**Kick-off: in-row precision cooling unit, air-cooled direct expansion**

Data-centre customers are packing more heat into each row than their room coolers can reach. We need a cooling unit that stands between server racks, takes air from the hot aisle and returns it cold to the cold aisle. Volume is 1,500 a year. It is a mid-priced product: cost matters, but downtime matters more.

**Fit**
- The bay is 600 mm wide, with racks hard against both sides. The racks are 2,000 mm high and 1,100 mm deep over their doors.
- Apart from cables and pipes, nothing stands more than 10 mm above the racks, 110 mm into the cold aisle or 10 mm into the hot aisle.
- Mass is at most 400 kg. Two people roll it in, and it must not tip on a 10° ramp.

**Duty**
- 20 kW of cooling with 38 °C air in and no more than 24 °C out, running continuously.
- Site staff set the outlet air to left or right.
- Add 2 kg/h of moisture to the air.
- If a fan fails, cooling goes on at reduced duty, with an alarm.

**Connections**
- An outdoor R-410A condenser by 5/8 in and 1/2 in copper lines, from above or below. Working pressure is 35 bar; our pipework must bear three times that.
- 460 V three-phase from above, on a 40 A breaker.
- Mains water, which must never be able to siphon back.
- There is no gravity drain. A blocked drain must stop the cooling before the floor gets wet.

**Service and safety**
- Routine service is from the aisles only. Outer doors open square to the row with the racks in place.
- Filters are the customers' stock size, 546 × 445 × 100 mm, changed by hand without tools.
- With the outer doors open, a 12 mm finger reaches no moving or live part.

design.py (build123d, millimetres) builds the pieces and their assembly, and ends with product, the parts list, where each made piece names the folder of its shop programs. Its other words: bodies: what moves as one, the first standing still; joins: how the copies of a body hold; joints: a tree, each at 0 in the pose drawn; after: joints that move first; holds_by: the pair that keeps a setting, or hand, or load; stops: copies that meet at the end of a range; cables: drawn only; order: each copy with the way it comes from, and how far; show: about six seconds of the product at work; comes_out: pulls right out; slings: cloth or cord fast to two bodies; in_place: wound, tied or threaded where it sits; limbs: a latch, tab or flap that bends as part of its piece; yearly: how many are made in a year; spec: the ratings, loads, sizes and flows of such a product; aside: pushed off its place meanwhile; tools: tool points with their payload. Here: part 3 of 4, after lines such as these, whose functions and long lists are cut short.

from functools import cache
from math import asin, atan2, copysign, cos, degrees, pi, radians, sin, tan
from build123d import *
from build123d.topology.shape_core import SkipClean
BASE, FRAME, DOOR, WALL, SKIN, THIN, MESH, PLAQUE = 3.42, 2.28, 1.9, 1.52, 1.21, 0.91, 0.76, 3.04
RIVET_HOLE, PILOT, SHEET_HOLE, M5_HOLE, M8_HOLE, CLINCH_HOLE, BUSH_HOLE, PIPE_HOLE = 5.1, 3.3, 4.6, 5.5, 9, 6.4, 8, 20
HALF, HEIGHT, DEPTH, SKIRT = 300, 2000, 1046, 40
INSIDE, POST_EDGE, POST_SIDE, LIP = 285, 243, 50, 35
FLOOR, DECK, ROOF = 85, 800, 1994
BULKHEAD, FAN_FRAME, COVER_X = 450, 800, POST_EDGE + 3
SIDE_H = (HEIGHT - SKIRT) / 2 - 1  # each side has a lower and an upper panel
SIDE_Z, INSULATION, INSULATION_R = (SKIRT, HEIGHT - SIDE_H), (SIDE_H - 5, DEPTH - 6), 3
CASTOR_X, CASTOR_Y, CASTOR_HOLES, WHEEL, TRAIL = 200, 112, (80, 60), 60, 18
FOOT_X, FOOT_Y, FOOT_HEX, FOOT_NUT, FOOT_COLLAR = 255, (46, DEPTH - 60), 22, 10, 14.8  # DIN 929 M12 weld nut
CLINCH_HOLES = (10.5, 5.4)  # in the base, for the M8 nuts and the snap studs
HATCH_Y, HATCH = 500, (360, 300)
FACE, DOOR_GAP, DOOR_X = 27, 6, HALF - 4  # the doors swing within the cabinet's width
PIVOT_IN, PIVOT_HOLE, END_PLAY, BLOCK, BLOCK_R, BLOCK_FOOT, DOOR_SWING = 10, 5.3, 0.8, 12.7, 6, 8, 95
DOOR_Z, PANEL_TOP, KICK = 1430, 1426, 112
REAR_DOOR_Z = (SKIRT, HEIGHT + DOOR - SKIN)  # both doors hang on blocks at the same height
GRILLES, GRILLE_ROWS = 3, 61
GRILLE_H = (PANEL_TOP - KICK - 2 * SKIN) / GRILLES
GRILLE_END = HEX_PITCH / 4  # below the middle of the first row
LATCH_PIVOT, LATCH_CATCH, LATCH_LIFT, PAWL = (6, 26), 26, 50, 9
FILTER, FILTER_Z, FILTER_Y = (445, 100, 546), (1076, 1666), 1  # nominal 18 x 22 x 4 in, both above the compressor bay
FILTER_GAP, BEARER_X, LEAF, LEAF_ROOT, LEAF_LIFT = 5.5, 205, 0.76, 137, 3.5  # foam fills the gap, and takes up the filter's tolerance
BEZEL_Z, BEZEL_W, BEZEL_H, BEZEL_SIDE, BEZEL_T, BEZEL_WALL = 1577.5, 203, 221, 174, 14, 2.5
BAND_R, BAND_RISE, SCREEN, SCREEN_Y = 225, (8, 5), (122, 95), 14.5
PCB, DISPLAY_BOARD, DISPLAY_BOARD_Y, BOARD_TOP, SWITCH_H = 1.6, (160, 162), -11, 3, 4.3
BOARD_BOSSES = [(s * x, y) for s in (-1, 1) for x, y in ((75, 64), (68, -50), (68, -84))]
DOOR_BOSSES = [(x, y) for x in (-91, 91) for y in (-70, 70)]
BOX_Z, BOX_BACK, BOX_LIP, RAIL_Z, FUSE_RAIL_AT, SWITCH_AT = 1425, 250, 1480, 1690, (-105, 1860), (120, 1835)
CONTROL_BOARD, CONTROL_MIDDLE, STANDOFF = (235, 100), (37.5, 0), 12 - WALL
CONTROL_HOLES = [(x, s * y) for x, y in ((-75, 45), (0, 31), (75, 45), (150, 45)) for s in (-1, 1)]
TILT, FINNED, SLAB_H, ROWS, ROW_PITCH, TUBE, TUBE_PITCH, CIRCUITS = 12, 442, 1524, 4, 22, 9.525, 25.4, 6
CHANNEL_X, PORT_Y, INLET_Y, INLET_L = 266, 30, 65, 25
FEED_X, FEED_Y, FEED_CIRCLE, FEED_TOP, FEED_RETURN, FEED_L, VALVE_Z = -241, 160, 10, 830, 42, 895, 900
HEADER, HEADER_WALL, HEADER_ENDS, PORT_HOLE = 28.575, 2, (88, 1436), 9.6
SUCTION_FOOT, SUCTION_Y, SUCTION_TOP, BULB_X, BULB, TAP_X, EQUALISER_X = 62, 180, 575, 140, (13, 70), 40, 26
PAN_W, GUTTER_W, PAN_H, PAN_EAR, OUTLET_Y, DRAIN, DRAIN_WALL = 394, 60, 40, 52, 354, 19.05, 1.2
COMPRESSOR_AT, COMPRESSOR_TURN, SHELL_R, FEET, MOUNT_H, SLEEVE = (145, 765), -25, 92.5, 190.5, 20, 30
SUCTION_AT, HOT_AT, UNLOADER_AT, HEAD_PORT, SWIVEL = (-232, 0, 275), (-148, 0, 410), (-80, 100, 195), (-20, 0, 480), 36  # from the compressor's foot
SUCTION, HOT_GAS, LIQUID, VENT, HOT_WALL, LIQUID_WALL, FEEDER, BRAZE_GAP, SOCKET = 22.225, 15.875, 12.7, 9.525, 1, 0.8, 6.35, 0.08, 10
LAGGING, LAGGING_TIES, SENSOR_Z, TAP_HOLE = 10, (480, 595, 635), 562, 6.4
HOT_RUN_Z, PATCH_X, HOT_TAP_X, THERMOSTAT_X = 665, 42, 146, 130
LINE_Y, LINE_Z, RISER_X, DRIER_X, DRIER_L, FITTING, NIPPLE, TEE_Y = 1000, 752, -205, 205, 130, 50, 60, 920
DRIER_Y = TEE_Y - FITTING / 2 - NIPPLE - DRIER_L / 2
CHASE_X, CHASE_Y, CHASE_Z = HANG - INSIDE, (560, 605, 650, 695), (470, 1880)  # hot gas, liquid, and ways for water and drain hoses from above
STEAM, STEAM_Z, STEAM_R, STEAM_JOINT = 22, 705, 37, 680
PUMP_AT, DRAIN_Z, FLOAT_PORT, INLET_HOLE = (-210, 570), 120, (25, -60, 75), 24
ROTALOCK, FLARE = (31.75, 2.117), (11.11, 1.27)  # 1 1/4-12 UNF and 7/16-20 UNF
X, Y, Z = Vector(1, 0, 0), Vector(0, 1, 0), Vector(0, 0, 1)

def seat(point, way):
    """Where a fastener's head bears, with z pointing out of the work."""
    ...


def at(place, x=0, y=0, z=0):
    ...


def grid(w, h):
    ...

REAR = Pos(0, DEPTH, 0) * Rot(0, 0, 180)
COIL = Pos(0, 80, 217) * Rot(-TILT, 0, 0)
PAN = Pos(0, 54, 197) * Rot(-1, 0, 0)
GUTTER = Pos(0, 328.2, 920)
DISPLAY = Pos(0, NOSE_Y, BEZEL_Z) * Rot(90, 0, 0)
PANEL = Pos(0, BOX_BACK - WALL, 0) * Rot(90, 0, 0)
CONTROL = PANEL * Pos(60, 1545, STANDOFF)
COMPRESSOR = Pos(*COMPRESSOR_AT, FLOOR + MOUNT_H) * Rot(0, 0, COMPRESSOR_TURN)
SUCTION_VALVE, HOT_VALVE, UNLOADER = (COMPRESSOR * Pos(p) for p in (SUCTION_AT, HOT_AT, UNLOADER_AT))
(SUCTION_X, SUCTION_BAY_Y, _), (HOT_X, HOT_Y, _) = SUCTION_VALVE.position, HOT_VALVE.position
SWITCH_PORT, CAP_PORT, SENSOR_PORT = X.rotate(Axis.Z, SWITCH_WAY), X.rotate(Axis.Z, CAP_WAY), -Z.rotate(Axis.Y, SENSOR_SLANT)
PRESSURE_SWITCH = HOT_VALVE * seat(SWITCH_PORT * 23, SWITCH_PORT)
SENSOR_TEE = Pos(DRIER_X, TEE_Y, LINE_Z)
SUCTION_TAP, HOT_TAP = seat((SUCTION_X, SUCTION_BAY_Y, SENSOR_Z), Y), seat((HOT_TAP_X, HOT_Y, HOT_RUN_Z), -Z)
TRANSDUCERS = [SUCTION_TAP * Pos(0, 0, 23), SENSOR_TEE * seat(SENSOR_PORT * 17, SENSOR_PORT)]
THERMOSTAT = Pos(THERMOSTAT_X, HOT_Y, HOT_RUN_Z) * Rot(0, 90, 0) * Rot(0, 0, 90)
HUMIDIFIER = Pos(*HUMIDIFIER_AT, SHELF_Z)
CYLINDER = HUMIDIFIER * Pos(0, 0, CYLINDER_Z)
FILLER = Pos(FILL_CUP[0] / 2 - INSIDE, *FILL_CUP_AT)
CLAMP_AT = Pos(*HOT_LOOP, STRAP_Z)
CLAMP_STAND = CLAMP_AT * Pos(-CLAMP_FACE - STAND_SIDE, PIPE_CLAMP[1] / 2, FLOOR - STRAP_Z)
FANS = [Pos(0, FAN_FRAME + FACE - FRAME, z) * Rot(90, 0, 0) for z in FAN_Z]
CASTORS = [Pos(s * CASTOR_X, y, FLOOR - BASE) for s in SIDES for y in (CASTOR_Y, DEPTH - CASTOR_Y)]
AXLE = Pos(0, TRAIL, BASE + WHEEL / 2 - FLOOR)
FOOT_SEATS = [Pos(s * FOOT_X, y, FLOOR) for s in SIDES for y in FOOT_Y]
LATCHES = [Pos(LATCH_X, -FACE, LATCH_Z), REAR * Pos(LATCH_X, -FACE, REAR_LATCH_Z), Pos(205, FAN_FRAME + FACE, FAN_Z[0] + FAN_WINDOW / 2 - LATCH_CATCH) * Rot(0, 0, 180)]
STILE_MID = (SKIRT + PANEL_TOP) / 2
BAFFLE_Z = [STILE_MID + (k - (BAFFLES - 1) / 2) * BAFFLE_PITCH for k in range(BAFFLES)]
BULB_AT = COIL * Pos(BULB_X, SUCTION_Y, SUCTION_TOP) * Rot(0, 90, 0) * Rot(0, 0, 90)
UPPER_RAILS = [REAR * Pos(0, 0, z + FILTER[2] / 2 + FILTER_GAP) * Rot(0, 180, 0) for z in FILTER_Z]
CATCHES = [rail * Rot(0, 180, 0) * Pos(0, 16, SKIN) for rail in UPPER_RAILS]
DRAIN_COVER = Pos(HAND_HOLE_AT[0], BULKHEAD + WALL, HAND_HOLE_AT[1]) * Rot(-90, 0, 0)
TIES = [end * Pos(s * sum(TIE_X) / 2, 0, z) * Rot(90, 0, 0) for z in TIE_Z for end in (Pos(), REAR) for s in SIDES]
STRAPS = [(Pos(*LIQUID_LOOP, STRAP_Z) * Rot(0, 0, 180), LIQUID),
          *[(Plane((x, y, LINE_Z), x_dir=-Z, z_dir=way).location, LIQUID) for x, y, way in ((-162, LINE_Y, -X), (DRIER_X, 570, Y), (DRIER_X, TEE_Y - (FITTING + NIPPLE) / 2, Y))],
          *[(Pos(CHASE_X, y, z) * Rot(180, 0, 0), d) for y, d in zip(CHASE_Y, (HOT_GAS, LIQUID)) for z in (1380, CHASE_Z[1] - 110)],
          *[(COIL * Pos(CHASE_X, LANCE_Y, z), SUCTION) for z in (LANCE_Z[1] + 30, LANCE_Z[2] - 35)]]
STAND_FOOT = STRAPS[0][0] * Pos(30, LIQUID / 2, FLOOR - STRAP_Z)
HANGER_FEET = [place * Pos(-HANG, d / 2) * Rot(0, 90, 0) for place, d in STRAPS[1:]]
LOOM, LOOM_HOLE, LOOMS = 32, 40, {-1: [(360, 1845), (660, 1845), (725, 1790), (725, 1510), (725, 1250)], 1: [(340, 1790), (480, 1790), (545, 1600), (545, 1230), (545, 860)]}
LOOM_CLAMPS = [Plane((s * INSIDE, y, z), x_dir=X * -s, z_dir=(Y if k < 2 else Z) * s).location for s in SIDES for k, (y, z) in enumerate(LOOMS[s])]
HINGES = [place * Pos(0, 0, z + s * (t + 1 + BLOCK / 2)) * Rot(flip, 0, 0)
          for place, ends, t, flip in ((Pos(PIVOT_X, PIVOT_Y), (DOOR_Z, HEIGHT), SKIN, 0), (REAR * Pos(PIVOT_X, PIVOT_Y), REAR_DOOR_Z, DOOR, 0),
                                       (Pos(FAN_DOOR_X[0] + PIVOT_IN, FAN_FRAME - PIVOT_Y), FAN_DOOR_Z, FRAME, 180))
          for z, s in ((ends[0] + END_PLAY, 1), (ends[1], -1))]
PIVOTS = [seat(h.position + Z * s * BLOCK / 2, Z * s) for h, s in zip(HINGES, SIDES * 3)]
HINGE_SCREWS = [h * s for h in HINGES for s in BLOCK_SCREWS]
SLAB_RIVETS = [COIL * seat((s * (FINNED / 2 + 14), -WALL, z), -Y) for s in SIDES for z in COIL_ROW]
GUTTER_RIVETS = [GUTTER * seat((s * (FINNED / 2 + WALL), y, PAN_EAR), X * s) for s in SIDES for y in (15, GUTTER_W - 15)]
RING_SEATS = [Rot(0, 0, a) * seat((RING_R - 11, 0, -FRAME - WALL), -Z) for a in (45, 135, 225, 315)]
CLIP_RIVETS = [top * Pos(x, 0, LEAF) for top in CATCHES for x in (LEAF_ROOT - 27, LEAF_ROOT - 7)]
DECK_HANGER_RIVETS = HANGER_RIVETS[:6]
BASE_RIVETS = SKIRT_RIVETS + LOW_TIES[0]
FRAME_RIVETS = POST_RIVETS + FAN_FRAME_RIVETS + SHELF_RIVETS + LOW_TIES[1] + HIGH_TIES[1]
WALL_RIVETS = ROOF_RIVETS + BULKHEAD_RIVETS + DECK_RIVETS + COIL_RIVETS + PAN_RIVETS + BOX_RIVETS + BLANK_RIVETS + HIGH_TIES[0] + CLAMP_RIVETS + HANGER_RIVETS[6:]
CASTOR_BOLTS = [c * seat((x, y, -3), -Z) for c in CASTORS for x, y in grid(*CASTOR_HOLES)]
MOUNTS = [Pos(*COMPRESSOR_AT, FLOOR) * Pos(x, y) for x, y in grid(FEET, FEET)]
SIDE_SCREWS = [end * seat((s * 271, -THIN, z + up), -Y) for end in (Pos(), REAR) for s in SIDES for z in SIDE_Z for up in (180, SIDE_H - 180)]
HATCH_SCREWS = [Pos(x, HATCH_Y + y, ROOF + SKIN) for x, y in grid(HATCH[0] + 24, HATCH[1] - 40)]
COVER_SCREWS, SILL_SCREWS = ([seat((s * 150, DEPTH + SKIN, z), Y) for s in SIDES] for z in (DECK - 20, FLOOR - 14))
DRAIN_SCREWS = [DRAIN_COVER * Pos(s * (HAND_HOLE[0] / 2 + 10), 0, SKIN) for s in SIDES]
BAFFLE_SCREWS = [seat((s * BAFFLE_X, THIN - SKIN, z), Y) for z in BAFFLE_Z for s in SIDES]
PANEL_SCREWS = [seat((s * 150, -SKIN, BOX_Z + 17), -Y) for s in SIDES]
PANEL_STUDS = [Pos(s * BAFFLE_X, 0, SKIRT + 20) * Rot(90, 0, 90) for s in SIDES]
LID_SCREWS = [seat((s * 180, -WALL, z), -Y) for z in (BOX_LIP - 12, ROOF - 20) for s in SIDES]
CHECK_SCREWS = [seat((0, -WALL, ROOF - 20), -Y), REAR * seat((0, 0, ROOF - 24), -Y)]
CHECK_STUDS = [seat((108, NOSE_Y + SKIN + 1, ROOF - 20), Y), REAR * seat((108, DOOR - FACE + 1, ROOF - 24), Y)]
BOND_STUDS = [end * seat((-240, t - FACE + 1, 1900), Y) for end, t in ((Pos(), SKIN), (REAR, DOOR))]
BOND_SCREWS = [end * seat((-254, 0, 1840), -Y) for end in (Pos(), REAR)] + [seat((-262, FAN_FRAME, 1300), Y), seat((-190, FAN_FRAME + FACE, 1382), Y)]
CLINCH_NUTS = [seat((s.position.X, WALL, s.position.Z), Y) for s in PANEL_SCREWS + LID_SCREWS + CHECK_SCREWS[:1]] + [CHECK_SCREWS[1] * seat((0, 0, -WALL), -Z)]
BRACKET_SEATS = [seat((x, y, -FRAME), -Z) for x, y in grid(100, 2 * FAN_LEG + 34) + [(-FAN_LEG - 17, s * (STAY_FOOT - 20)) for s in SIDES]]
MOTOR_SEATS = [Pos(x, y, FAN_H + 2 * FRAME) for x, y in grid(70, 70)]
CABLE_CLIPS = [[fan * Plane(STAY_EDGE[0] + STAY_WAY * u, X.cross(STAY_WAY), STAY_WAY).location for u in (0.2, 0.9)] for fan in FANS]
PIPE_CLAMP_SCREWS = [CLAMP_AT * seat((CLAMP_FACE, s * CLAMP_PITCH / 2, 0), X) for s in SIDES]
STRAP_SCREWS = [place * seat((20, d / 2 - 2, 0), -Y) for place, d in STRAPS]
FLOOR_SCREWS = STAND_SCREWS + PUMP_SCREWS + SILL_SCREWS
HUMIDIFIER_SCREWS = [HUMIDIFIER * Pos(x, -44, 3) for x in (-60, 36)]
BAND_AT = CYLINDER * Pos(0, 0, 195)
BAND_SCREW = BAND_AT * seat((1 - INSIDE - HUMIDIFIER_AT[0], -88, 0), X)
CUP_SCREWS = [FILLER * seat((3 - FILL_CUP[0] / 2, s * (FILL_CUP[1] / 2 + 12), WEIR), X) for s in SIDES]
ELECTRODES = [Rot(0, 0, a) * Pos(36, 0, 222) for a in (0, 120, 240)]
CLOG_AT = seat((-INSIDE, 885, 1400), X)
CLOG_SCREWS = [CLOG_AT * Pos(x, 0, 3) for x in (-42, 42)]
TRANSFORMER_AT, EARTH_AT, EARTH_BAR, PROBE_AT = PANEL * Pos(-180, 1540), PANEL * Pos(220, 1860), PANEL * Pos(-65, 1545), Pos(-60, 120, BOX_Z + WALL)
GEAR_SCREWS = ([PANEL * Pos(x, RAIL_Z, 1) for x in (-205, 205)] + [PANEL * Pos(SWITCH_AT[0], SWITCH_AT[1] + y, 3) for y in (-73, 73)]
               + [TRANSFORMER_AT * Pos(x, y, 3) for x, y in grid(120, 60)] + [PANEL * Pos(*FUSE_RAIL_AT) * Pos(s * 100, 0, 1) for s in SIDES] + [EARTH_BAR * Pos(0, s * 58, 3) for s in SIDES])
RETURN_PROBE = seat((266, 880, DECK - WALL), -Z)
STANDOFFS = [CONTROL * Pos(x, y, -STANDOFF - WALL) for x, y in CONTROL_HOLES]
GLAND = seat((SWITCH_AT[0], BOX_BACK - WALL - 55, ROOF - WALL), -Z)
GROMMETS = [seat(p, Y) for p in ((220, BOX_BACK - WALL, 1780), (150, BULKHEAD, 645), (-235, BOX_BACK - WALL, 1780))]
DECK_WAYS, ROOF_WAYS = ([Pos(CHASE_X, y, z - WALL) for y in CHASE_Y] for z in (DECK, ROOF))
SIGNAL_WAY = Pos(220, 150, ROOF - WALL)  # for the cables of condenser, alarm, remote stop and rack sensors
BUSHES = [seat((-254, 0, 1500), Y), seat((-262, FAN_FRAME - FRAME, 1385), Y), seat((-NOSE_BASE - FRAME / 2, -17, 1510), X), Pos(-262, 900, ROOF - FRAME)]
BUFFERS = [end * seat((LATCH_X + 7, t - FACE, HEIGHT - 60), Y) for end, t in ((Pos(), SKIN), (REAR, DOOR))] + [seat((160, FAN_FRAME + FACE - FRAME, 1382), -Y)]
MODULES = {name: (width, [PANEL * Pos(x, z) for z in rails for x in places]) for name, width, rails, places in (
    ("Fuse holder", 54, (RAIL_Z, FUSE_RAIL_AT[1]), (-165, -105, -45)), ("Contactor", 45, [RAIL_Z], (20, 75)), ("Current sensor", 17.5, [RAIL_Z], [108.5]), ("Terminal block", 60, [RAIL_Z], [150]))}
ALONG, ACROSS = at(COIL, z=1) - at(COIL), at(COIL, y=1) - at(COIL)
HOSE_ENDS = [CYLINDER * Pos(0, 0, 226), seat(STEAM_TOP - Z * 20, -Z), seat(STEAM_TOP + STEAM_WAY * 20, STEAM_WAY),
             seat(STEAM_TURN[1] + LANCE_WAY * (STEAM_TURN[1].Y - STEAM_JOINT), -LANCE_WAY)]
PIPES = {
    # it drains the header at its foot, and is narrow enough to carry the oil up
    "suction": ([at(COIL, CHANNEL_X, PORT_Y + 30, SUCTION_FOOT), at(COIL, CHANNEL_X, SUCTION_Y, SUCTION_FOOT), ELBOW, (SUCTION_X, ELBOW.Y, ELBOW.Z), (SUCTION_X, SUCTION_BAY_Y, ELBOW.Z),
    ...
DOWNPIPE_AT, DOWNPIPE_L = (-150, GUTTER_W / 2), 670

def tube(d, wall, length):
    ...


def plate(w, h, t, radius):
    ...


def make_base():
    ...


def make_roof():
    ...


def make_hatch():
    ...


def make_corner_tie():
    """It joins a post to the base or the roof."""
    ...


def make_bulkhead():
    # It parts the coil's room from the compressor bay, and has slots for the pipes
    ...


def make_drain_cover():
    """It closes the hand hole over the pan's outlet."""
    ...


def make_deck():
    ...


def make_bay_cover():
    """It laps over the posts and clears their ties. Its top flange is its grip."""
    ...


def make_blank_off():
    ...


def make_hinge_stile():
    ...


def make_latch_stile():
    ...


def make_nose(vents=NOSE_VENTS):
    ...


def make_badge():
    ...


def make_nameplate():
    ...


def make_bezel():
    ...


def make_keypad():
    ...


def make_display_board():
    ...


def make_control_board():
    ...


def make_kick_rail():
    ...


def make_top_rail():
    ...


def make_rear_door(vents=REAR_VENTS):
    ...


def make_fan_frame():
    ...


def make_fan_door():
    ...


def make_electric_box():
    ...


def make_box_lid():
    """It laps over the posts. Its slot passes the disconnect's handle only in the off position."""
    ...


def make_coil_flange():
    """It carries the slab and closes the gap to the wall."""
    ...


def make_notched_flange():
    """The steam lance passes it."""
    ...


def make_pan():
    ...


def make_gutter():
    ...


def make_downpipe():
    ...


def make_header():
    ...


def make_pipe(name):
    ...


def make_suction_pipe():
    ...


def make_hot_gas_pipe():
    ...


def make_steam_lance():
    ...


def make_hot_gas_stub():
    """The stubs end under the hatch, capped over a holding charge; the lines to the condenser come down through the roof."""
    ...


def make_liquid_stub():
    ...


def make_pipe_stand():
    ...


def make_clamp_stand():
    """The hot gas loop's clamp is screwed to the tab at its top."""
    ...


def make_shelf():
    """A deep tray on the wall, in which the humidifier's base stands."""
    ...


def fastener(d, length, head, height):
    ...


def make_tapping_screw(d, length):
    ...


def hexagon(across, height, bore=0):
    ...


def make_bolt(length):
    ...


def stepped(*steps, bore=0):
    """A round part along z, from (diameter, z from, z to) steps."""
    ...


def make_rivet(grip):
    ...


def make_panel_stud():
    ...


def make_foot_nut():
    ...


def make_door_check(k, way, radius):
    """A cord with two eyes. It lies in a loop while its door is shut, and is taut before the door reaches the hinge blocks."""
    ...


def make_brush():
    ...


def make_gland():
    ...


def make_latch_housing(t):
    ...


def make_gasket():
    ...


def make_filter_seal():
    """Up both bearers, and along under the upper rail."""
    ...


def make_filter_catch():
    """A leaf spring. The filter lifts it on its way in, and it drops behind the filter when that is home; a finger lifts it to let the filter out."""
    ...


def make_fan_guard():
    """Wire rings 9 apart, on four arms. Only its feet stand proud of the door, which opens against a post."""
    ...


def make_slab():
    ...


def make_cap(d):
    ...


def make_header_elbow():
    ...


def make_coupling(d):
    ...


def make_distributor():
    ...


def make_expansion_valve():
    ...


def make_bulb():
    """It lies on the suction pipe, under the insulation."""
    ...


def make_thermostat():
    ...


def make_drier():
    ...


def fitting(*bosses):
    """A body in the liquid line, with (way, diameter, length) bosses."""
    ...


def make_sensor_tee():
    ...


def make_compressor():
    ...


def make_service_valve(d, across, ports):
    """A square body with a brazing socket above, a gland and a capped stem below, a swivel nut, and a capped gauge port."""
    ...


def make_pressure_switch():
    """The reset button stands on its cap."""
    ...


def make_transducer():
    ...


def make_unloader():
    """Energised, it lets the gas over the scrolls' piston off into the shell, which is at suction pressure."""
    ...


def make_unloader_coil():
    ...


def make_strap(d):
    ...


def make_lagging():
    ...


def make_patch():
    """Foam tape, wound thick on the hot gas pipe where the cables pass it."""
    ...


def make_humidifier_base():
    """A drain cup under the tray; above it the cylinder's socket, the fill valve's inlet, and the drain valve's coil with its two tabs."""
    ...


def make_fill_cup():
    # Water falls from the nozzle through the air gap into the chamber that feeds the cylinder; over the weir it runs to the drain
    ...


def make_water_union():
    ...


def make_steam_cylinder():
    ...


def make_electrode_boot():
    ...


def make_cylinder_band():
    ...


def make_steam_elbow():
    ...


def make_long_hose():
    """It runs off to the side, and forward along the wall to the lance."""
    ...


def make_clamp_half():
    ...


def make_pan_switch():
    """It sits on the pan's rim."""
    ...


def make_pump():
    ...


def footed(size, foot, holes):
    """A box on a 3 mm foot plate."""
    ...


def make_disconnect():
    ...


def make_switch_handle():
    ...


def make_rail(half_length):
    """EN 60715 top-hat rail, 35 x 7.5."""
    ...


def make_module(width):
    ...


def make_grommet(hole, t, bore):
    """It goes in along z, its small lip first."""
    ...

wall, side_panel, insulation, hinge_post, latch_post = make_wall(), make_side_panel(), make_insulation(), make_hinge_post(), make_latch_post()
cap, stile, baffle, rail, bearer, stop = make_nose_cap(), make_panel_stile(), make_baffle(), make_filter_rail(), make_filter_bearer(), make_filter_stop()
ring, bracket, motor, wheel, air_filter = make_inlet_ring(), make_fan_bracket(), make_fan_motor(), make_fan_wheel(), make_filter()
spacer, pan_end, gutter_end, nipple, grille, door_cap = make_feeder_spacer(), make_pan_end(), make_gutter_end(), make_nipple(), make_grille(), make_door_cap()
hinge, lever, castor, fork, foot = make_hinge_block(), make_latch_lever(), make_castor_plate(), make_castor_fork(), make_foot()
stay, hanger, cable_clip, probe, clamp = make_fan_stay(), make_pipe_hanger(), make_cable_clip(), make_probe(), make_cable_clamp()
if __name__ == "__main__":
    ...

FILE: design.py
    tie, clamp_half, guard, seal, catch, boot = make_corner_tie(), make_clamp_half(), make_fan_guard(), make_filter_seal(), make_filter_catch(), make_electrode_boot()
    straps, line_grommet, blind_grommet = {d: make_strap(d) for d in (HOT_GAS, LIQUID, SUCTION)}, make_grommet(PIPE_HOLE, WALL, LIQUID), make_grommet(PIPE_HOLE, WALL, 0)

    clamp_screw, lagging_tie, clip_rivet, earth_nut = fastener(5, 45, 9.5, 3.7), tube(SUCTION + 2 * LAGGING + 2, 1, 5), make_rivet(SKIN + LEAF), hexagon(10, 5.2, 6)
    rivet, frame_rivet, base_rivet, stud = make_rivet(2 * WALL), make_rivet(WALL + FRAME), make_rivet(WALL + BASE), make_panel_stud()
    sheet_screw, small_screw, m3 = make_tapping_screw(4.2, 9.5), make_tapping_screw(2.9, 9.5), fastener(3, 6, 5.6, 2.4)
    m5, long_m5, m5_nut, m8_nut, weld_stud = fastener(5, 8, 9.5, 3.7), fastener(5, 12, 9.5, 3.7), hexagon(8, 6.2, 5), hexagon(13, 9.2, 8), stepped((20, -1, 0), (5, 0, 10))
    short_bolt, long_bolt, guard_screw, transducer = make_bolt(20), make_bolt(45), fastener(5, 16, 9.5, 3.7), make_transducer()
    tyre, foot_nut, lock_nut, mount_nut = stepped((WHEEL, -17, 17), bore=10.1), make_foot_nut(), hexagon(18, 6, 12), stepped((12.7, 0, 5.5), (CLINCH_HOLES[0], -2.2, 0), bore=8)
    mount, washer = stepped((38, 0, MOUNT_H), (18.8, MOUNT_H, MOUNT_H + 4), (22, MOUNT_H + 4, SLEEVE), bore=8.5), stepped((24, 0, 2), bore=8.4)
    pivot, long_pivot, slip = *(stepped((4, -5, 0), (5, 0, h), (9, h, h + 2)) for h in (4, 5)), stepped((10, 0, 1), bore=PIVOT_HOLE)
    clinch, standoff = stepped((8.7, 0, 2), (CLINCH_HOLE, -0.9, 0), bore=5), stepped((4.2, 0, STANDOFF + WALL), bore=3)
    grommet, hose_clip, buffer = make_grommet(LOOM_HOLE, WALL, LOOM), tube(STEAM + 10, 1, 9), stepped((20, 0, 26))
    bush = stepped((11, -1.5, 0), (BUSH_HOLE, 0, FRAME), (11, FRAME, FRAME + 1.5), bore=5)
    modules = {name: [place * shape for shape in [make_module(width)] for place in places] for name, (width, places) in MODULES.items()}
    assembly = Compound(children=[
        make_base(),  # Base
        make_roof(),  # Roof
        Pos(0, HATCH_Y, ROOF) * make_hatch(),  # Hatch
        *[end * hinge_post for end in (Pos(), REAR)],  # Hinge post
        *[end * latch_post for end in (Pos(), REAR)],  # Latch post
        *[place * tie for place in TIES],  # Corner tie
        *[Pos(x) * wall for x in (-INSIDE - WALL, INSIDE)],  # Wall
        *[end * Pos(0, 0, z) * side_panel for end in (Pos(), REAR) for z in SIDE_Z],  # Side panel
        *[end * Pos(THIN - HALF, DEPTH / 2, z + SIDE_H / 2) * Rot(0, 90, 0) * insulation for end in (Pos(), REAR) for z in SIDE_Z],  # Insulation
        make_bulkhead(),  # Bulkhead
        DRAIN_COVER * make_drain_cover(),  # Drain cover
        make_deck(),  # Deck
        make_bay_cover(),  # Bay cover
        make_blank_off(),  # Blank-off
        *[c * castor for c in CASTORS],  # Castor
        *[c * fork for c in CASTORS],  # Castor fork
        *[c * AXLE * Rot(0, 90, 0) * tyre for c in CASTORS],  # Castor wheel
        *[s * short_bolt for s in CASTOR_BOLTS],  # Castor bolt
        *[Pos(s.position.X, s.position.Y, FLOOR) * m8_nut for s in CASTOR_BOLTS],  # Castor nut
        *[s * foot for s in FOOT_SEATS],  # Levelling foot
        *[s * seat((0, 0, -BASE), -Z) * foot_nut for s in FOOT_SEATS],  # Foot nut
        *[s * lock_nut for s in FOOT_SEATS],  # Lock nut
        *[s * base_rivet for s in BASE_RIVETS],  # Base rivet
        *[s * frame_rivet for s in FRAME_RIVETS],  # Frame rivet
        *[s * rivet for s in WALL_RIVETS],  # Wall rivet
        *[s * m5 for s in SIDE_SCREWS],  # Side screw
        *[s * sheet_screw for s in HATCH_SCREWS],  # Hatch screw
        *[s * sheet_screw for s in COVER_SCREWS + DRAIN_SCREWS],  # Cover screw
        GLAND * make_gland(),  # Gland
        GLAND * seat((0, 0, -WALL), -Z) * hexagon(41, 6, 32),  # Gland nut
        *[s * grommet for s in GROMMETS],  # Grommet
        *[s * bush for s in BUSHES],  # Small grommet
        *[s * blind_grommet for s in DECK_WAYS[2:] + ROOF_WAYS],  # Blind grommet
        SIGNAL_WAY * make_grommet(PIPE_HOLE, WALL, 10),  # Signal grommet
        *[s * clamp for s in LOOM_CLAMPS],  # Cable clamp
        *[h * hinge for h in HINGES],  # Hinge block
        *[s * m5 for s in HINGE_SCREWS],  # Hinge screw
        *[s * pivot for s in PIVOTS[:2]],  # Pivot screw
        *[s * long_pivot for s in PIVOTS[2:]],  # Long pivot
        *[s * slip for s in PIVOTS],  # Pivot washer
        LATCHES[0] * make_latch_housing(SKIN),  # Display latch
        LATCHES[0] * lever,  # Display lever
        LATCHES[1] * make_latch_housing(DOOR),  # Rear latch
        LATCHES[1] * lever,  # Rear lever
        LATCHES[2] * make_latch_housing(FRAME),  # Fan latch
        LATCHES[2] * lever,  # Fan lever
        *[s * buffer for s in BUFFERS],  # Buffer
        make_door_check(0, -Z, 40),  # Front check
        make_door_check(1, X, 9),  # Rear check
        *[s * Pos(0, 0, 1) * m5 for s in CHECK_SCREWS],  # Check screw
        *[s * weld_stud for s in CHECK_STUDS + BOND_STUDS],  # Door stud
        *[s * Pos(0, 0, z) * m5_nut for z, studs in ((1, CHECK_STUDS), (0, BOND_STUDS)) for s in studs],  # Door nut
        *[s * m5 for s in BOND_SCREWS],  # Bond screw
        make_hinge_stile(),  # Hinge stile
        make_latch_stile(),  # Latch stile
        make_nose(),  # Nose
        *[Pos(0, 0, z) * cap for z in (DOOR_Z, HEIGHT - SKIN, KICK, PANEL_TOP - SKIN)],  # Nose cap
        Pos(-256.5, -FACE, 1950) * Rot(90, 0, 0) * make_badge(),  # Badge
        Pos(256.5, -FACE, 1946) * Rot(90, 0, 0) * make_nameplate(),  # Nameplate
        DISPLAY * make_bezel(),  # Bezel
        DISPLAY * make_keypad(),  # Keypad
        DISPLAY * Pos(0, SCREEN_Y, BOARD_TOP) * plate(140, 104, BEZEL_T - BEZEL_WALL - BOARD_TOP - 0.4, 1),  # Screen
        DISPLAY * Pos(0, 0, BOARD_TOP - PCB) * make_display_board(),  # Display board
        *[DISPLAY * seat((x, y, BOARD_TOP - PCB), -Z) * small_screw for x, y in BOARD_BOSSES],  # Board screw
        *[DISPLAY * seat((x, y, -SKIN), -Z) * small_screw for x, y in DOOR_BOSSES],  # Bezel screw
        *[Pos(0, 0, STILE_MID) * Rot(0, a, 0) * stile for a in (0, 180)],  # Panel stile
        *[Pos(0, 0, KICK + SKIN + GRILLE_END + k * GRILLE_H) * grille for k in range(GRILLES)],  # Grille
        make_kick_rail(),  # Kick rail
        make_top_rail(),  # Top rail
        *[Pos(0, THIN - SKIN, z) * Rot(90, 0, 180 * (k % 2)) * baffle for k, z in enumerate(BAFFLE_Z)],  # Baffle
        *[s * sheet_screw for s in BAFFLE_SCREWS],  # Baffle screw
        *[s * m5 for s in PANEL_SCREWS],  # Panel screw
        *[s * stud for s in PANEL_STUDS],  # Panel stud
        REAR * make_rear_door(),  # Rear door
        *[REAR * Pos(0, 0, z) * door_cap for z in (REAR_DOOR_Z[0], REAR_DOOR_Z[1] - DOOR)],  # Door cap
        REAR * make_brush(),  # Brush strip
        *[place * rail for place in [REAR * Pos(0, 0, z - FILTER[2] / 2) for z in FILTER_Z] + UPPER_RAILS],  # Filter rail
        *[REAR * Pos(0, 0, z + FILTER_GAP / 2) * Rot(0, 180, 0) * bearer for z in FILTER_Z],  # Filter bearer
        *[REAR * Pos(0, 0, z + FILTER_GAP / 2) * stop for z in FILTER_Z],  # Filter stop
        *[REAR * Pos(0, 0, z) * seal for z in FILTER_Z],  # Filter seal
        *[place * catch for place in CATCHES],  # Filter catch
        *[s * clip_rivet for s in CLIP_RIVETS],  # Catch rivet
        *[REAR * Pos(-1.9, FILTER_Y, z) * air_filter for z in FILTER_Z],  # Filter
        make_fan_frame(),  # Fan frame
        Pos(0, FAN_FRAME) * make_gasket(),  # Gasket
        make_fan_door(),  # Fan door
        *[f * ring for f in FANS],  # Inlet ring
        *[f * guard for f in FANS],  # Fan guard
        *[f * s * guard_screw for f in FANS for s in RING_SEATS],  # Guard screw
        *[f * s * seat((0, 0, -FRAME - 2 * WALL), -Z) * m5_nut for f in FANS for s in RING_SEATS],  # Guard nut
        *[f * bracket for f in FANS],  # Fan bracket
        *[f * stay for f in FANS],  # Fan stay

        *[f * motor for f in FANS],  # Fan motor
        *[f * wheel for f in FANS],  # Fan wheel
        *[f * s * long_m5 for f in FANS for s in MOTOR_SEATS],  # Motor screw
        *[f * s * long_m5 for f in FANS for s in BRACKET_SEATS],  # Bracket screw
        *[f * s * seat((0, 0, -2 * FRAME), -Z) * m5_nut for f in FANS for s in BRACKET_SEATS],  # Bracket nut
        *[s * cable_clip for pair in CABLE_CLIPS for s in pair],  # Cable clip
        CLOG_AT * footed((66, 66, 34), (100, 20), [(-42, 0), (42, 0)]),  # Clog switch
        *[s * sheet_screw for s in CLOG_SCREWS],  # Clog screw
        make_electric_box(),  # Electric box
        make_box_lid(),  # Box lid
        *[s * m5 for s in LID_SCREWS],  # Lid screw
        *[s * clinch for s in CLINCH_NUTS],  # Clinch nut
        PANEL * Pos(*SWITCH_AT) * make_disconnect(),  # Disconnect
        PANEL * Pos(*SWITCH_AT) * make_switch_handle(),  # Switch handle
        PANEL * Pos(0, RAIL_Z) * make_rail(220),  # Mounting rail
        PANEL * Pos(*FUSE_RAIL_AT) * make_rail(115),  # Fuse rail
        *modules["Fuse holder"],  # Fuse holder
        *modules["Contactor"],  # Contactor
        *modules["Current sensor"],  # Current sensor
        *modules["Terminal block"],  # Terminal block
        TRANSFORMER_AT * footed((100, 90, 95), (138, 80), grid(120, 60)),  # Transformer
        *[s * sheet_screw for s in GEAR_SCREWS],  # Gear screw
        CONTROL * make_control_board(),  # Control board
        *[s * standoff for s in STANDOFFS],  # Standoff
        *[CONTROL * Pos(x, y, PCB) * m3 for x, y in CONTROL_HOLES],  # Control screw
        EARTH_AT * Pos(0, 0, -WALL) * stepped((6, 0, 20)),  # Earth stud
        EARTH_AT * stepped((11, 0, 0.7), bore=6.4),  # Earth lock washer
        EARTH_AT * Pos(0, 0, 0.7) * stepped((12, 0, 1.6), bore=6.4),  # Earth washer
        *[EARTH_AT * Pos(0, 0, 2.3 + 5.2 * k) * earth_nut for k in range(2)],  # Earth nut
        EARTH_BAR * footed((14, 100, 12), (14, 130), [(0, -58), (0, 58)]),  # Earth bar
        PROBE_AT * probe,  # Air probe
        RETURN_PROBE * probe,  # Return probe
        COIL * make_slab(),  # Coil slab
        COIL * Pos(0, 0, SLAB_H / 2) * make_coil_flange(),  # Coil flange
        COIL * Pos(0, 0, SLAB_H / 2) * Rot(0, 180, 0) * make_notched_flange(),  # Notched flange
        *[s * rivet for s in SLAB_RIVETS + GUTTER_RIVETS],  # Coil rivet
        COIL * Pos(CHANNEL_X, PORT_Y) * make_header(),  # Header
        COIL * Pos(CHANNEL_X, PORT_Y, SUCTION_FOOT) * make_header_elbow(),  # Header elbow
        COIL * seat((CHANNEL_X, PORT_Y, HEADER_ENDS[1]), -Z) * make_cap(HEADER),  # Header cap
        COIL * make_pipe("equaliser"),  # Equaliser
        COIL * make_pipe(1),  # Feeder A
        COIL * make_pipe(2),  # Feeder B
        COIL * make_pipe(3),  # Feeder C
        COIL * make_pipe(4),  # Feeder D
        COIL * make_pipe(5),  # Feeder E
        COIL * make_pipe(6),  # Feeder F
        *[COIL * Pos(0, 0, k * SLAB_H / CIRCUITS) * spacer for k in range(1, 5)],  # Feeder spacer
        COIL * Pos(FEED_X, FEED_Y, FEED_TOP) * make_distributor(),  # Distributor
        COIL * Pos(FEED_X, FEED_Y, VALVE_Z) * make_expansion_valve(),  # Expansion valve
        BULB_AT * make_bulb(),  # Bulb
        PAN * make_pan(),  # Drain pan
        *[PAN * Pos(x) * pan_end for x in (WALL - INSIDE, INSIDE)],  # Pan end
        make_pipe("drain"),  # Drain pipe
        PAN * Pos(PUMP_AT[0] + 50, PAN_W, PAN_H) * make_pan_switch(),  # Pan switch
        GUTTER * make_gutter(),  # Gutter
        *[GUTTER * Pos(x) * gutter_end for x in (WALL - FINNED / 2, FINNED / 2)],  # Gutter end
        GUTTER * Pos(*DOWNPIPE_AT, WALL - DOWNPIPE_L) * make_downpipe(),  # Downpipe
        Pos(*PUMP_AT, FLOOR) * make_pump(),  # Condensate pump
        seat((PUMP_AT[0], PUMP_AT[1] - 100, DRAIN_Z), Y) * make_grommet(INLET_HOLE, 8, DRAIN - 0.7),  # Inlet grommet
        Pos(*PUMP_AT, FLOOR) * Pos(FLOAT_PORT) * stepped((26, 0, 8), (20, -5, 0), (6, -40, -5), (18, -36, -18)),  # Float switch
        COMPRESSOR * make_compressor(),  # Compressor
        UNLOADER * make_unloader(),  # Unloader
        UNLOADER * make_unloader_coil(),  # Unloader coil
        COMPRESSOR * make_pipe("vent"),  # Vent pipe
        *[m * mount for m in MOUNTS],  # Mount
        *[m * Pos(0, 0, SLEEVE) * washer for m in MOUNTS],  # Mount washer
        *[m * Pos(0, 0, SLEEVE + 2) * long_bolt for m in MOUNTS],  # Mount bolt
        *[m * seat((0, 0, -BASE), -Z) * mount_nut for m in MOUNTS],  # Mount nut
        SUCTION_VALVE * make_service_valve(SUCTION, 32, []),  # Suction valve
        HOT_VALVE * make_service_valve(HOT_GAS, 27, [SWITCH_PORT]),  # Discharge valve
        PRESSURE_SWITCH * make_pressure_switch(),  # Pressure switch
        *[place * transducer for place in TRANSDUCERS],  # Transducer
        make_suction_pipe(),  # Suction pipe
        SUCTION_TAP * stepped((FEEDER, 8, 22), (FLARE[0], 22, 32)),  # Suction tap
        make_lagging(),  # Lagging
        *[Pos(SUCTION_X, SUCTION_BAY_Y, z) * lagging_tie for z in LAGGING_TIES],  # Lagging tie
        make_hot_gas_pipe(),  # Hot gas pipe
        Pos(PATCH_X, HOT_Y, HOT_RUN_Z) * make_patch(),  # Hot gas lagging
        HOT_TAP * stepped((FEEDER, 5, 22), (12, 22, 32), (9, 32, 38)),  # Hot gas tap
        THERMOSTAT * make_thermostat(),  # Pipe thermostat
        make_pipe("liquid"),  # Liquid pipe
        Pos(CHASE_X, CHASE_Y[0], CHASE_Z[0]) * make_coupling(HOT_GAS),  # Hot gas coupling
        Pos(CHASE_X, CHASE_Y[0], CHASE_Z[0] + 2) * make_hot_gas_stub(),  # Hot gas stub
        seat((CHASE_X, CHASE_Y[0], CHASE_Z[1]), -Z) * make_cap(HOT_GAS),  # Hot gas cap
        DECK_WAYS[0] * make_grommet(PIPE_HOLE, WALL, HOT_GAS),  # Hot gas grommet
        Pos(CHASE_X, CHASE_Y[1], CHASE_Z[0]) * make_coupling(LIQUID),  # Liquid coupling
        Pos(CHASE_X, CHASE_Y[1], CHASE_Z[0] + 2) * make_liquid_stub(),  # Liquid stub
        seat((CHASE_X, CHASE_Y[1], CHASE_Z[1]), -Z) * make_cap(LIQUID),  # Liquid cap
        Pos(DRIER_X, DRIER_Y, LINE_Z) * make_drier(),  # Drier
        SENSOR_TEE * make_sensor_tee(),  # Sensor tee
        make_pipe("link"),  # Link pipe
        Pos(FITTING + NIPPLE, LINE_Y, LINE_Z) * fitting((Y, 30, 36), (-Z, 36, 62)),  # Solenoid valve
        Pos(0, LINE_Y, LINE_Z) * fitting((Y, 36, 28)),  # Sight glass
        Pos(-FITTING - NIPPLE, LINE_Y, LINE_Z) * fitting((-Z, 11, 38)),  # Access tee
        *[seat((s * FITTING / 2, LINE_Y, LINE_Z), X * s) * nipple for s in (1, -1)],  # Nipple
        SENSOR_TEE * seat(Y * -FITTING / 2, -Y) * nipple,  # Nipple
        make_pipe("riser"),  # Riser
        *[s * line_grommet for s in (seat((RISER_X, BULKHEAD, LINE_Z), Y), DECK_WAYS[1])],  # Line grommet
        STAND_FOOT * make_pipe_stand(),  # Pipe stand
        CLAMP_STAND * make_clamp_stand(),  # Clamp stand
        *[CLAMP_AT * Rot(0, 0, a) * clamp_half for a in (180, 0)],  # Pipe clamp
        *[s * clamp_screw for s in PIPE_CLAMP_SCREWS],  # Clamp screw
        *[f * hanger for f in HANGER_FEET],  # Pipe hanger
        *[s * rivet for s in DECK_HANGER_RIVETS],  # Hanger rivet
        *[s * m5 for s in FLOOR_SCREWS],  # Floor screw
        *[place * straps[d] for place, d in STRAPS if d == HOT_GAS],  # Hot gas strap
        *[place * straps[d] for place, d in STRAPS if d == LIQUID],  # Liquid strap
        *[place * straps[d] for place, d in STRAPS if d == SUCTION],  # Steam strap
        *[s * sheet_screw for s in STRAP_SCREWS],  # Strap screw
        HUMIDIFIER * make_shelf(),  # Shelf
        HUMIDIFIER * make_humidifier_base(),  # Humidifier base
        CYLINDER * make_steam_cylinder(),  # Steam cylinder
        *[s * m5 for s in HUMIDIFIER_SCREWS],  # Humidifier screw
        *[CYLINDER * s * boot for s in ELECTRODES],  # Electrode boot
        BAND_AT * make_cylinder_band(),  # Cylinder band
        BAND_SCREW * sheet_screw,  # Band screw
        FILLER * make_fill_cup(),  # Fill cup
        *[s * sheet_screw for s in CUP_SCREWS],  # Cup screw
        make_pipe("water"),  # Water pipe
        seat(PIPES["water"][0][0], X) * make_water_union(),  # Water union
        HOSE_ENDS[0] * tube(STEAM + 8, 4, (at(HOSE_ENDS[1]) - at(HOSE_ENDS[0])).length),  # Steam hose
        make_long_hose(),  # Long hose
        *[end * Pos(0, 0, 6) * hose_clip for end in HOSE_ENDS],  # Hose clip
        make_steam_elbow(),  # Steam elbow
        make_steam_lance(),  # Steam lance
        seat(PIPES["steam"][0][-1], -ALONG) * make_cap(SUCTION),  # Lance cap
    ])


def n(name, *numbers):
    return [f"{name}-{k}" for k in numbers]


def every(name, count):
    return n(name, *range(1, count + 1))


def put(copies, way=Z, travel=20):
    return {"put": copies if isinstance(copies, list) else [copies], "from": way, "travel": travel}


def lead_in(copy, *path):
    return {"put": [copy], "path": path}


def group(name, *steps):
    return {"group": name, "steps": list(steps)}


def drive(name, seats, only=None, travel=15):
    """One step for all fasteners that go in the same way."""
    ways = {}
    for k in only or range(1, len(seats) + 1):
        ways.setdefault(tuple(round(v, 6) for v in Plane(seats[k - 1]).z_dir), []).append(f"{name}-{k}")
    return [put(copies, way, travel) for way, copies in ways.items()]


def rivet_up(*rows, side=0):
    """The rivets of these rows; with side, only those in that wall."""
    chosen = {id(s) for row in rows for s in row if s.position.X * side >= 0}
    kinds = {"Base rivet": BASE_RIVETS, "Frame rivet": FRAME_RIVETS, "Wall rivet": WALL_RIVETS}
    return [step for name, seats in kinds.items() if (only := [k for k, s in enumerate(seats, 1) if id(s) in chosen]) for step in drive(name, seats, only)]


def strap_down(k, strap):
    """The strap at place k, and its screw."""
    return [put(strap, -Plane(STRAPS[k - 1][0]).y_dir, 15), *drive("Strap screw", STRAP_SCREWS, [k])]


def joined(how, *chains):
    return [[a, b, how] for chain in chains for a, b in zip(chain, chain[1:])]


def hinge_joint(name, on, place, axis, **more):
    return {"name": name, "type": "hinge", "on": on, "moves": name, "at": place, "axis": axis, **more}


def hinge_blocks(k, way):
    return [put(n("Hinge block", 2 * k - 1, 2 * k), way), *drive("Hinge screw", HINGE_SCREWS, range(4 * k - 3, 4 * k + 1))]

def hang(k, door, lower, upper):
    """Washers, the door, its pivot screws."""
    return [*drive("Pivot washer", PIVOTS, (2 * k - 1, 2 * k), 3), door, put(lower, -Z, 12), put(upper, Z, 12)]


def latch(lever, place, way):
    return {**put(lever, way, 50), "turn": {"at": at(place, 0, *LATCH_PIVOT), "axis": at(place) - at(place, 1), "angle": LATCH_LIFT}}


def thread(size, z0, z1, male=True, way=Z, origin=Vector()):
    return {"male": male, "d": size[0], "pitch": size[1], "from": origin + way * z0, "to": origin + way * z1}


def unit(name, material, finish, grams=None, **more):
    return {"bought": name, "material": material, "finish": finish, **({"grams": grams} if grams else {}), **more}


BLACK, GALVANISED, STEEL, STAINLESS, ALUMINIUM = "#241e1d paint", "galvanised steel DX51D", "steel DC01", "stainless steel 304", "aluminium 5052-H32"
PLATE = "mild steel S235"
M4, M5, M8, M12, M20, M32, ST4 = (4, 0.7), (5, 0.8), (8, 1.25), (12, 1.75), (20, 1.5), (32, 1.5), (4.2, -1.4)
FEEDERS = [f"Feeder {c}" for c in "ABCDEF"]
MADE = {
    (PLATE, BLACK): ["Base"],
    (STEEL, BLACK): ["Roof", "Hatch", "Side panel", "Bulkhead", "Bay cover", "Shelf", "Hinge stile", "Latch stile", "Nose", "Nose cap",
                     "Panel stile", "Grille", "Kick rail", "Top rail", "Baffle", "Rear door", "Door cap", "Filter rail", "Filter bearer", "Filter stop"],
    (GALVANISED, "zinc steel"): ["Hinge post", "Latch post", "Corner tie", "Wall", "Deck", "Drain cover", "Blank-off", "Fan frame", "Fan door", "Fan bracket", "Fan stay",
                                 "Electric box", "Box lid", "Coil flange", "Notched flange", "Pipe stand", "Clamp stand", "Pipe hanger"],
    (STAINLESS, "stainless steel"): ["Filter catch", "Drain pan", "Pan end", "Drain pipe", "Gutter", "Gutter end", "Downpipe"],
    ("copper", "copper"): ["Header", *FEEDERS, "Equaliser", "Suction pipe", "Hot gas pipe", "Liquid pipe", "Link pipe", "Nipple", "Riser",
                           "Hot gas stub", "Liquid stub", "Vent pipe", "Water pipe", "Steam lance"],
    ("rubber EPDM", "black rubber"): ["Feeder spacer"],
    (PLATE, "zinc steel"): ["Hinge block"],
    (ALUMINIUM, "#4a4644 paint"): ["Badge", "Nameplate"],
    ("PC-ABS V0", "#6f6b68 plastic"): ["Bezel"],
    ("silicone", "#b5b1aa plastic"): ["Keypad"],
    ("foam", "dark grey plastic"): ["Insulation"],
    ("FR4", "green plastic"): ["Display board", "Control board"],
}
STANDARD = {
    "TAPPING 4.2x9.5": [f"{use} screw" for use in ("Baffle", "Clog", "Gear", "Strap", "Band", "Cup")],
    "TAPPING 2.9x9.5": ["Board screw", "Bezel screw"],
    "ISO7045 M5x12": ["Bracket screw"], "ISO7045 M5x16": ["Guard screw"], "ISO7040 M5": ["Bracket nut", "Guard nut", "Door nut"],
    "ISO7045 M3x6": ["Control screw"], "STANDOFF M3x12": ["Standoff"], "CLINCH M5": ["Clinch nut"], "STUD M6x20": ["Earth stud"], "ISO4032 M6": ["Earth nut"], "ISO7089 M6": ["Earth washer"],
    "ISO4017 M8x20": ["Castor bolt"], "ISO7040 M8": ["Castor nut"], "ISO4035 M12": ["Lock nut"], "NYLON M5": ["Pivot washer"],
}
CASTOR, UNLOADER_VALVE = "low swivel castor 60 mm 200 kg", "two-port unloader solenoid valve, 24 V 10 W"
FAN, DISCONNECT = "EC plug fan 355 mm 460 V 300 W 2000 CFM 600 Pa", "moulded-case disconnect switch 3 pole 600 V 60 A with rotary handle, IP20"
BOUGHT = {
    **{f"{use} rivet": unit("blind rivet 4.8 x 8", "steel", "zinc steel", set=True) for use in ("Frame", "Wall", "Coil", "Hanger")},
    "Catch rivet": unit("blind rivet 4.8 x 6", "steel", "zinc steel", set=True),
    "Base rivet": unit("blind rivet 4.8 x 10", "steel", "zinc steel", set=True),
    # teeth under these heads lock them, and cut through paint to earth the panel
    **{f"{use} screw": unit("serrated pan-head tapping screw ST4.2 x 9.5", "steel", "zinc steel", threads=[thread(ST4, 0, -9.5)]) for use in ("Hatch", "Cover")},
    **{f"{use} screw": unit(f"serrated pan-head screw M5 x {length}", "steel", "zinc steel", threads=[thread(M5, 0, -length)])
       for length, uses in ((8, ("Hinge", "Panel", "Lid", "Side", "Floor", "Check", "Bond", "Humidifier")), (12, ("Motor",)), (45, ("Clamp",))) for use in uses},
    "Castor": unit(CASTOR, "steel", "zinc steel"), "Castor fork": unit(CASTOR, "steel", "zinc steel"), "Castor wheel": unit(CASTOR, "PA6", "black plastic"),
    "Levelling foot": unit("levelling foot M12 x 160", "steel", "zinc steel", threads=[thread(M12, FOOT_HEX - FLOOR, 172 - FLOOR)]),
    "Foot nut": unit("weld nut DIN 929 M12", "steel", BLACK, threads=[thread(M12, 0, FOOT_NUT, False)]),
    "Mount nut": unit("self-clinching nut M8", "steel", "zinc steel", threads=[thread(M8, -2.2, 5.5, False)]),
    "Mount bolt": unit("hexagon bolt M8 x 45 with locking patch", "steel", "zinc steel", threads=[thread(M8, 0, -45)]),
    "Mount washer": unit("wide washer 8.4 x 24 x 2", "steel", "zinc steel"),
    "Door stud": unit("weld stud M5 x 10 on a 20 mm base", "steel", "copper", threads=[thread(M5, 0, 10)]),
    **{name: unit(f"low-head socket shoulder screw 5 x {length}, M4, with locking patch", "steel", "blackened steel", threads=[thread(M4, 0, -5)])
       for name, length in (("Pivot screw", 4), ("Long pivot", 5))},
    **{name: unit(f"aramid cord 3 x {length} with two eyes", "fabric", "black plastic") for name, length in (("Front check", 570), ("Rear check", 525))},
    **{f"{door} {part}": unit(f"flush lever latch 31 x 94 for {t} sheet, with {catch} catch", material, finish)
       for door, t, catch in (("Display", SKIN, "push-button"), ("Rear", DOOR, "push-button"), ("Fan", FRAME, "tool-operated"))
       for part, material, finish in (("latch", "PA6", "#2e2826 plastic"), ("lever", "zinc", "#2e2826 paint"))},
    "Panel stud": unit("self-clinching snap-top stud 4 mm", "steel", "zinc steel"),
    "Buffer": unit("self-adhesive door buffer 20 x 26", "rubber", "black rubber"),
    "Gasket": unit("self-adhesive foam tape 15 x 8", "foam", "black rubber"), "Brush strip": unit("self-adhesive brush strip 25", "PA6", "black plastic"),
    "Gland": unit("cable gland M32 x 1.5", "PA6 V0", "grey plastic", threads=[thread(M32, 0, -11)]),
    "Gland nut": unit("lock nut M32 x 1.5", "PA6 V0", "grey plastic", threads=[thread(M32, 0, 6, False)]),
    "Cable clip": unit("edge clip with cable tie", "PA6 V0", "black plastic"),
    "Grommet": unit("cable grommet 40 mm", "rubber", "black rubber"), "Small grommet": unit("cable grommet 8 mm", "rubber", "black rubber"),
    "Line grommet": unit("slit pipe grommet 20 x 13", "rubber", "black rubber"), "Hot gas grommet": unit("pipe grommet 20 x 16", "silicone", "black rubber"),
    "Blind grommet": unit("blind grommet 20 mm", "rubber", "black rubber"), "Inlet grommet": unit("tank inlet grommet 24 x 19", "rubber EPDM", "black rubber"),
    "Signal grommet": unit("cable grommet 20 x 10", "rubber", "black rubber"),
    "Cable clamp": unit("releasable cable clamp 32", "PA6 V0", "black plastic"), "Lagging tie": unit("cable tie 4.8 x 200", "PA6", "white plastic"),
    "Filter seal": unit("self-adhesive open-cell foam tape 15 x 8", "foam", "black rubber"),
    "Inlet ring": unit("inlet ring for a 355 mm wheel", "steel", "zinc steel"), "Fan guard": unit("wire finger guard 294", "steel", "zinc steel"),
    "Earth lock washer": unit("serrated lock washer DIN 6798 A 6.4", "steel", "zinc steel"),
    "Earth bar": unit("earth bar with 10 screw terminals, 16 mm2", "brass", "brass"),
    "Screen": unit("graphic LCD module 320 x 240, 3.3 V 0.5 W, backlit", "glass", "#1d2428 plastic", 180),
    "Filter": unit("pleated air filter MERV 8, 546 x 445 x 100", "card", "white plastic", 1000),
    "Fan motor": unit(FAN, "aluminium", "black paint", 4500, threads=[thread(M5, 0, -13, False, origin=at(s, z=-2 * FRAME)) for s in MOTOR_SEATS]),
    "Fan wheel": unit(FAN, "PP", "black plastic", 2000),
    "Clog switch": unit("differential pressure switch 50 to 500 Pa, 24 V", "PC", "grey plastic", 120),
    "Air probe": unit("push-in NTC temperature probe 10 k", "PA6", "black plastic"),
    "Return probe": unit("push-in temperature and humidity probe 5 V, CAN", "PA6", "black plastic"),
    "Disconnect": unit(DISCONNECT, "bakelite", "black plastic", 1200), "Switch handle": unit(DISCONNECT, "PA6", "red plastic", 250),
    "Mounting rail": unit("DIN rail 35 x 7.5 x 440", "steel", "zinc steel"), "Fuse rail": unit("DIN rail 35 x 7.5 x 230", "steel", "zinc steel"),
    "Fuse holder": unit("fuse holder 3 pole 600 V with class CC fuses (20 A for the compressor, 6 A for the humidifier, else 2 A), IP20", "PA6 V0", "white plastic", 200),
    "Contactor": unit("contactor 3 pole 600 V 25 A, coil 24 V, IP20", "PA6 V0", "grey plastic", 400),
    "Current sensor": unit("self-powered current transducer 600 V 5 A, signal 0 to 10 V, IP20", "PA6 V0", "grey plastic", 100),
    "Terminal block": unit("distribution terminal block 3 pole 600 V 60 A, IP20", "PA6 V0", "grey plastic", 250),
    "Transformer": unit("enclosed control transformer 460 V to 24 V DC 150 W, regulated and fused", "steel", "dark grey paint", 4000),
    "Coil slab": unit("fin-and-tube slab 1524 x 442, 4 rows of 9.52 copper at 25.4 x 22, fins at 2.1, 6 circuits", "aluminium", "aluminium", 32000),
    "Header cap": unit("copper end cap 1 1/8 in", "copper", "copper"), "Header elbow": unit("copper reducing elbow 1 1/8 x 7/8 in", "copper", "copper"),
    **{f"{line} {part}": unit(f"copper {kind} {size} in", "copper", "copper") for line, size in (("Hot gas", "5/8"), ("Liquid", "1/2")) for part, kind in (("coupling", "coupling"), ("cap", "end cap"))},
    "Distributor": unit("refrigerant distributor 6 x 1/4 in", "brass", "brass"),
    "Expansion valve": unit("thermostatic expansion valve R-410A 25 kW with equaliser port", "brass", "brass"),
    "Bulb": unit("expansion valve's sensing bulb with pipe clip", "copper", "copper"),
    "Drier": unit("filter drier 1/2 in", "steel", "black paint", 800),
    "Solenoid valve": unit("liquid line solenoid valve 1/2 in, 24 V 10 W", "brass", "brass", 450),
    "Sight glass": unit("sight glass 1/2 in", "brass", "brass", 200), "Access tee": unit("access valve tee 1/2 in with cap", "brass", "brass"),
    "Compressor": unit("digital scroll compressor R-410A 460 V 6000 W with overload and crankcase heater", "steel", "black paint", 41000,
                       threads=[thread(FLARE, -28, -40, True, Y, Vector(UNLOADER_AT)), *[thread(ROTALOCK, SWIVEL, SWIVEL + 16, True, X, Vector(v)) for v in (SUCTION_AT, HOT_AT)]]),
    "Unloader": unit(UNLOADER_VALVE, "brass", "brass", 130, threads=[thread(FLARE, -28, -37, False, Y)]), "Unloader coil": unit(UNLOADER_VALVE, "PA6 V0", "#2f3fae plastic", 180),
    "Mount": unit("compressor mount with steel sleeve", "rubber NR", "black rubber"),
    **{name: unit(f"swivel-nut service valve 1 1/4-12 x {size} in with PTFE seal", "brass", "brass",
                  threads=[thread(ROTALOCK, SWIVEL, SWIVEL + 14, False, X), *[thread(FLARE, 20, 32, True, way) for way in ports]])
       for name, size, ports in (("Suction valve", "7/8", []), ("Discharge valve", "5/8", [SWITCH_PORT]))},
    "Pressure switch": unit("high-pressure switch 35 bar, manual reset, 24 V", "brass", "green plastic", 70, threads=[thread(FLARE, 0, 9, False)]),
    "Transducer": unit("pressure transducer 45 bar, 24 V", "brass", "#77726c plastic", 80, threads=[thread(FLARE, 0, 9, False)]),
    "Sensor tee": unit("access valve tee 1/2 in with 1/4 in flare port", "brass", "brass", threads=[thread(FLARE, 16, 26, True, SENSOR_PORT)]),
    "Suction tap": unit("braze-in access valve 1/4 in", "brass", "brass", threads=[thread(FLARE, 22, 32)]),
    "Hot gas tap": unit("braze-in access valve 1/4 in with cap", "brass", "brass"),
    "Pipe thermostat": unit("clip-on discharge line thermostat 125 C, 24 V", "stainless steel", "stainless steel", 20),
    "Hot gas lagging": unit("self-adhesive EPDM foam tape 50 x 3 for 150 C", "foam", "black rubber"),
    "Pipe clamp": unit("half of a pipe clamp DIN 3015-1 for 16 mm", "PA6", "black plastic"), "Water union": unit("compression union 1/4 in", "brass", "brass"),
    "Lagging": unit("slit pipe insulation 22 x 10", "foam", "black rubber"),
    "Hot gas strap": unit("cushioned pipe clip 16", "steel", "zinc steel"), "Liquid strap": unit("cushioned pipe clip 13", "steel", "zinc steel"),
    "Steam strap": unit("cushioned pipe clip 22", "stainless steel", "stainless steel"), "Pan switch": unit("pan overflow float switch 24 V with rim clip", "PP", "white plastic"),
    "Condensate pump": unit("hot-water condensate pump with tank and float, 460 V 200 W, 22 l/min", "PP", "black plastic", 4000,
                            threads=[thread(M20, 0, -5, False, origin=Vector(FLOAT_PORT))]),
    "Float switch": unit("overflow float switch 24 V, M20", "PP", "white plastic", threads=[thread(M20, 0, -5)]),
    "Humidifier base": unit("humidifier base with 24 V fill and drain valves and push-in inlet", "PP", "#d2b85a plastic", 900),
    "Fill cup": unit("humidifier fill cup with 25 mm air gap and overflow", "PP", "#d2b85a plastic"),
    "Steam cylinder": unit("electrode steam cylinder 2.3 kg/h, 460 V 1800 W", "PP", "#e3d56a plastic", 1200),
    "Steam hose": unit("steam hose 22 x 4", "rubber EPDM", "#a5623a plastic"), "Hose clip": unit("worm-drive hose clip 25 to 40", "stainless steel", "stainless steel"),
    "Long hose": unit("wire-reinforced steam hose 22 x 4, 460 long", "silicone", "#a5623a plastic"),
    "Steam elbow": unit("copper hose elbow 22", "copper", "copper"), "Lance cap": unit("copper end cap 7/8 in", "copper", "copper"),
    "Electrode boot": unit("insulated electrode plug 6 mm, 600 V", "silicone", "#8a2a22 plastic"), "Cylinder band": unit("quick-release band clip 144 with wall lug", "steel", "black paint"),
}
PAN_UP = at(PAN, z=1) - at(PAN)
LIQUID_LINE = ["Liquid pipe-1", "Drier-1", "Nipple-3", "Sensor tee-1", "Link pipe-1", "Solenoid valve-1", "Nipple-1", "Sight glass-1", "Nipple-2", "Access tee-1",
               "Riser-1", "Expansion valve-1", "Distributor-1"]


def cable(d, finish, *points, bodies=()):
    """A cable through points; its last points ride on the bodies named."""
    points = [Vector(p) for p in points]
    ways = [(b - a).normalized() for a, b in zip(points[:1] + points, points[1:] + points[-1:])]
    return {"d": d, "finish": finish, "through": [list(spot) for spot in zip(["frame"] * (len(points) - len(bodies)) + list(bodies), points, ways)]}
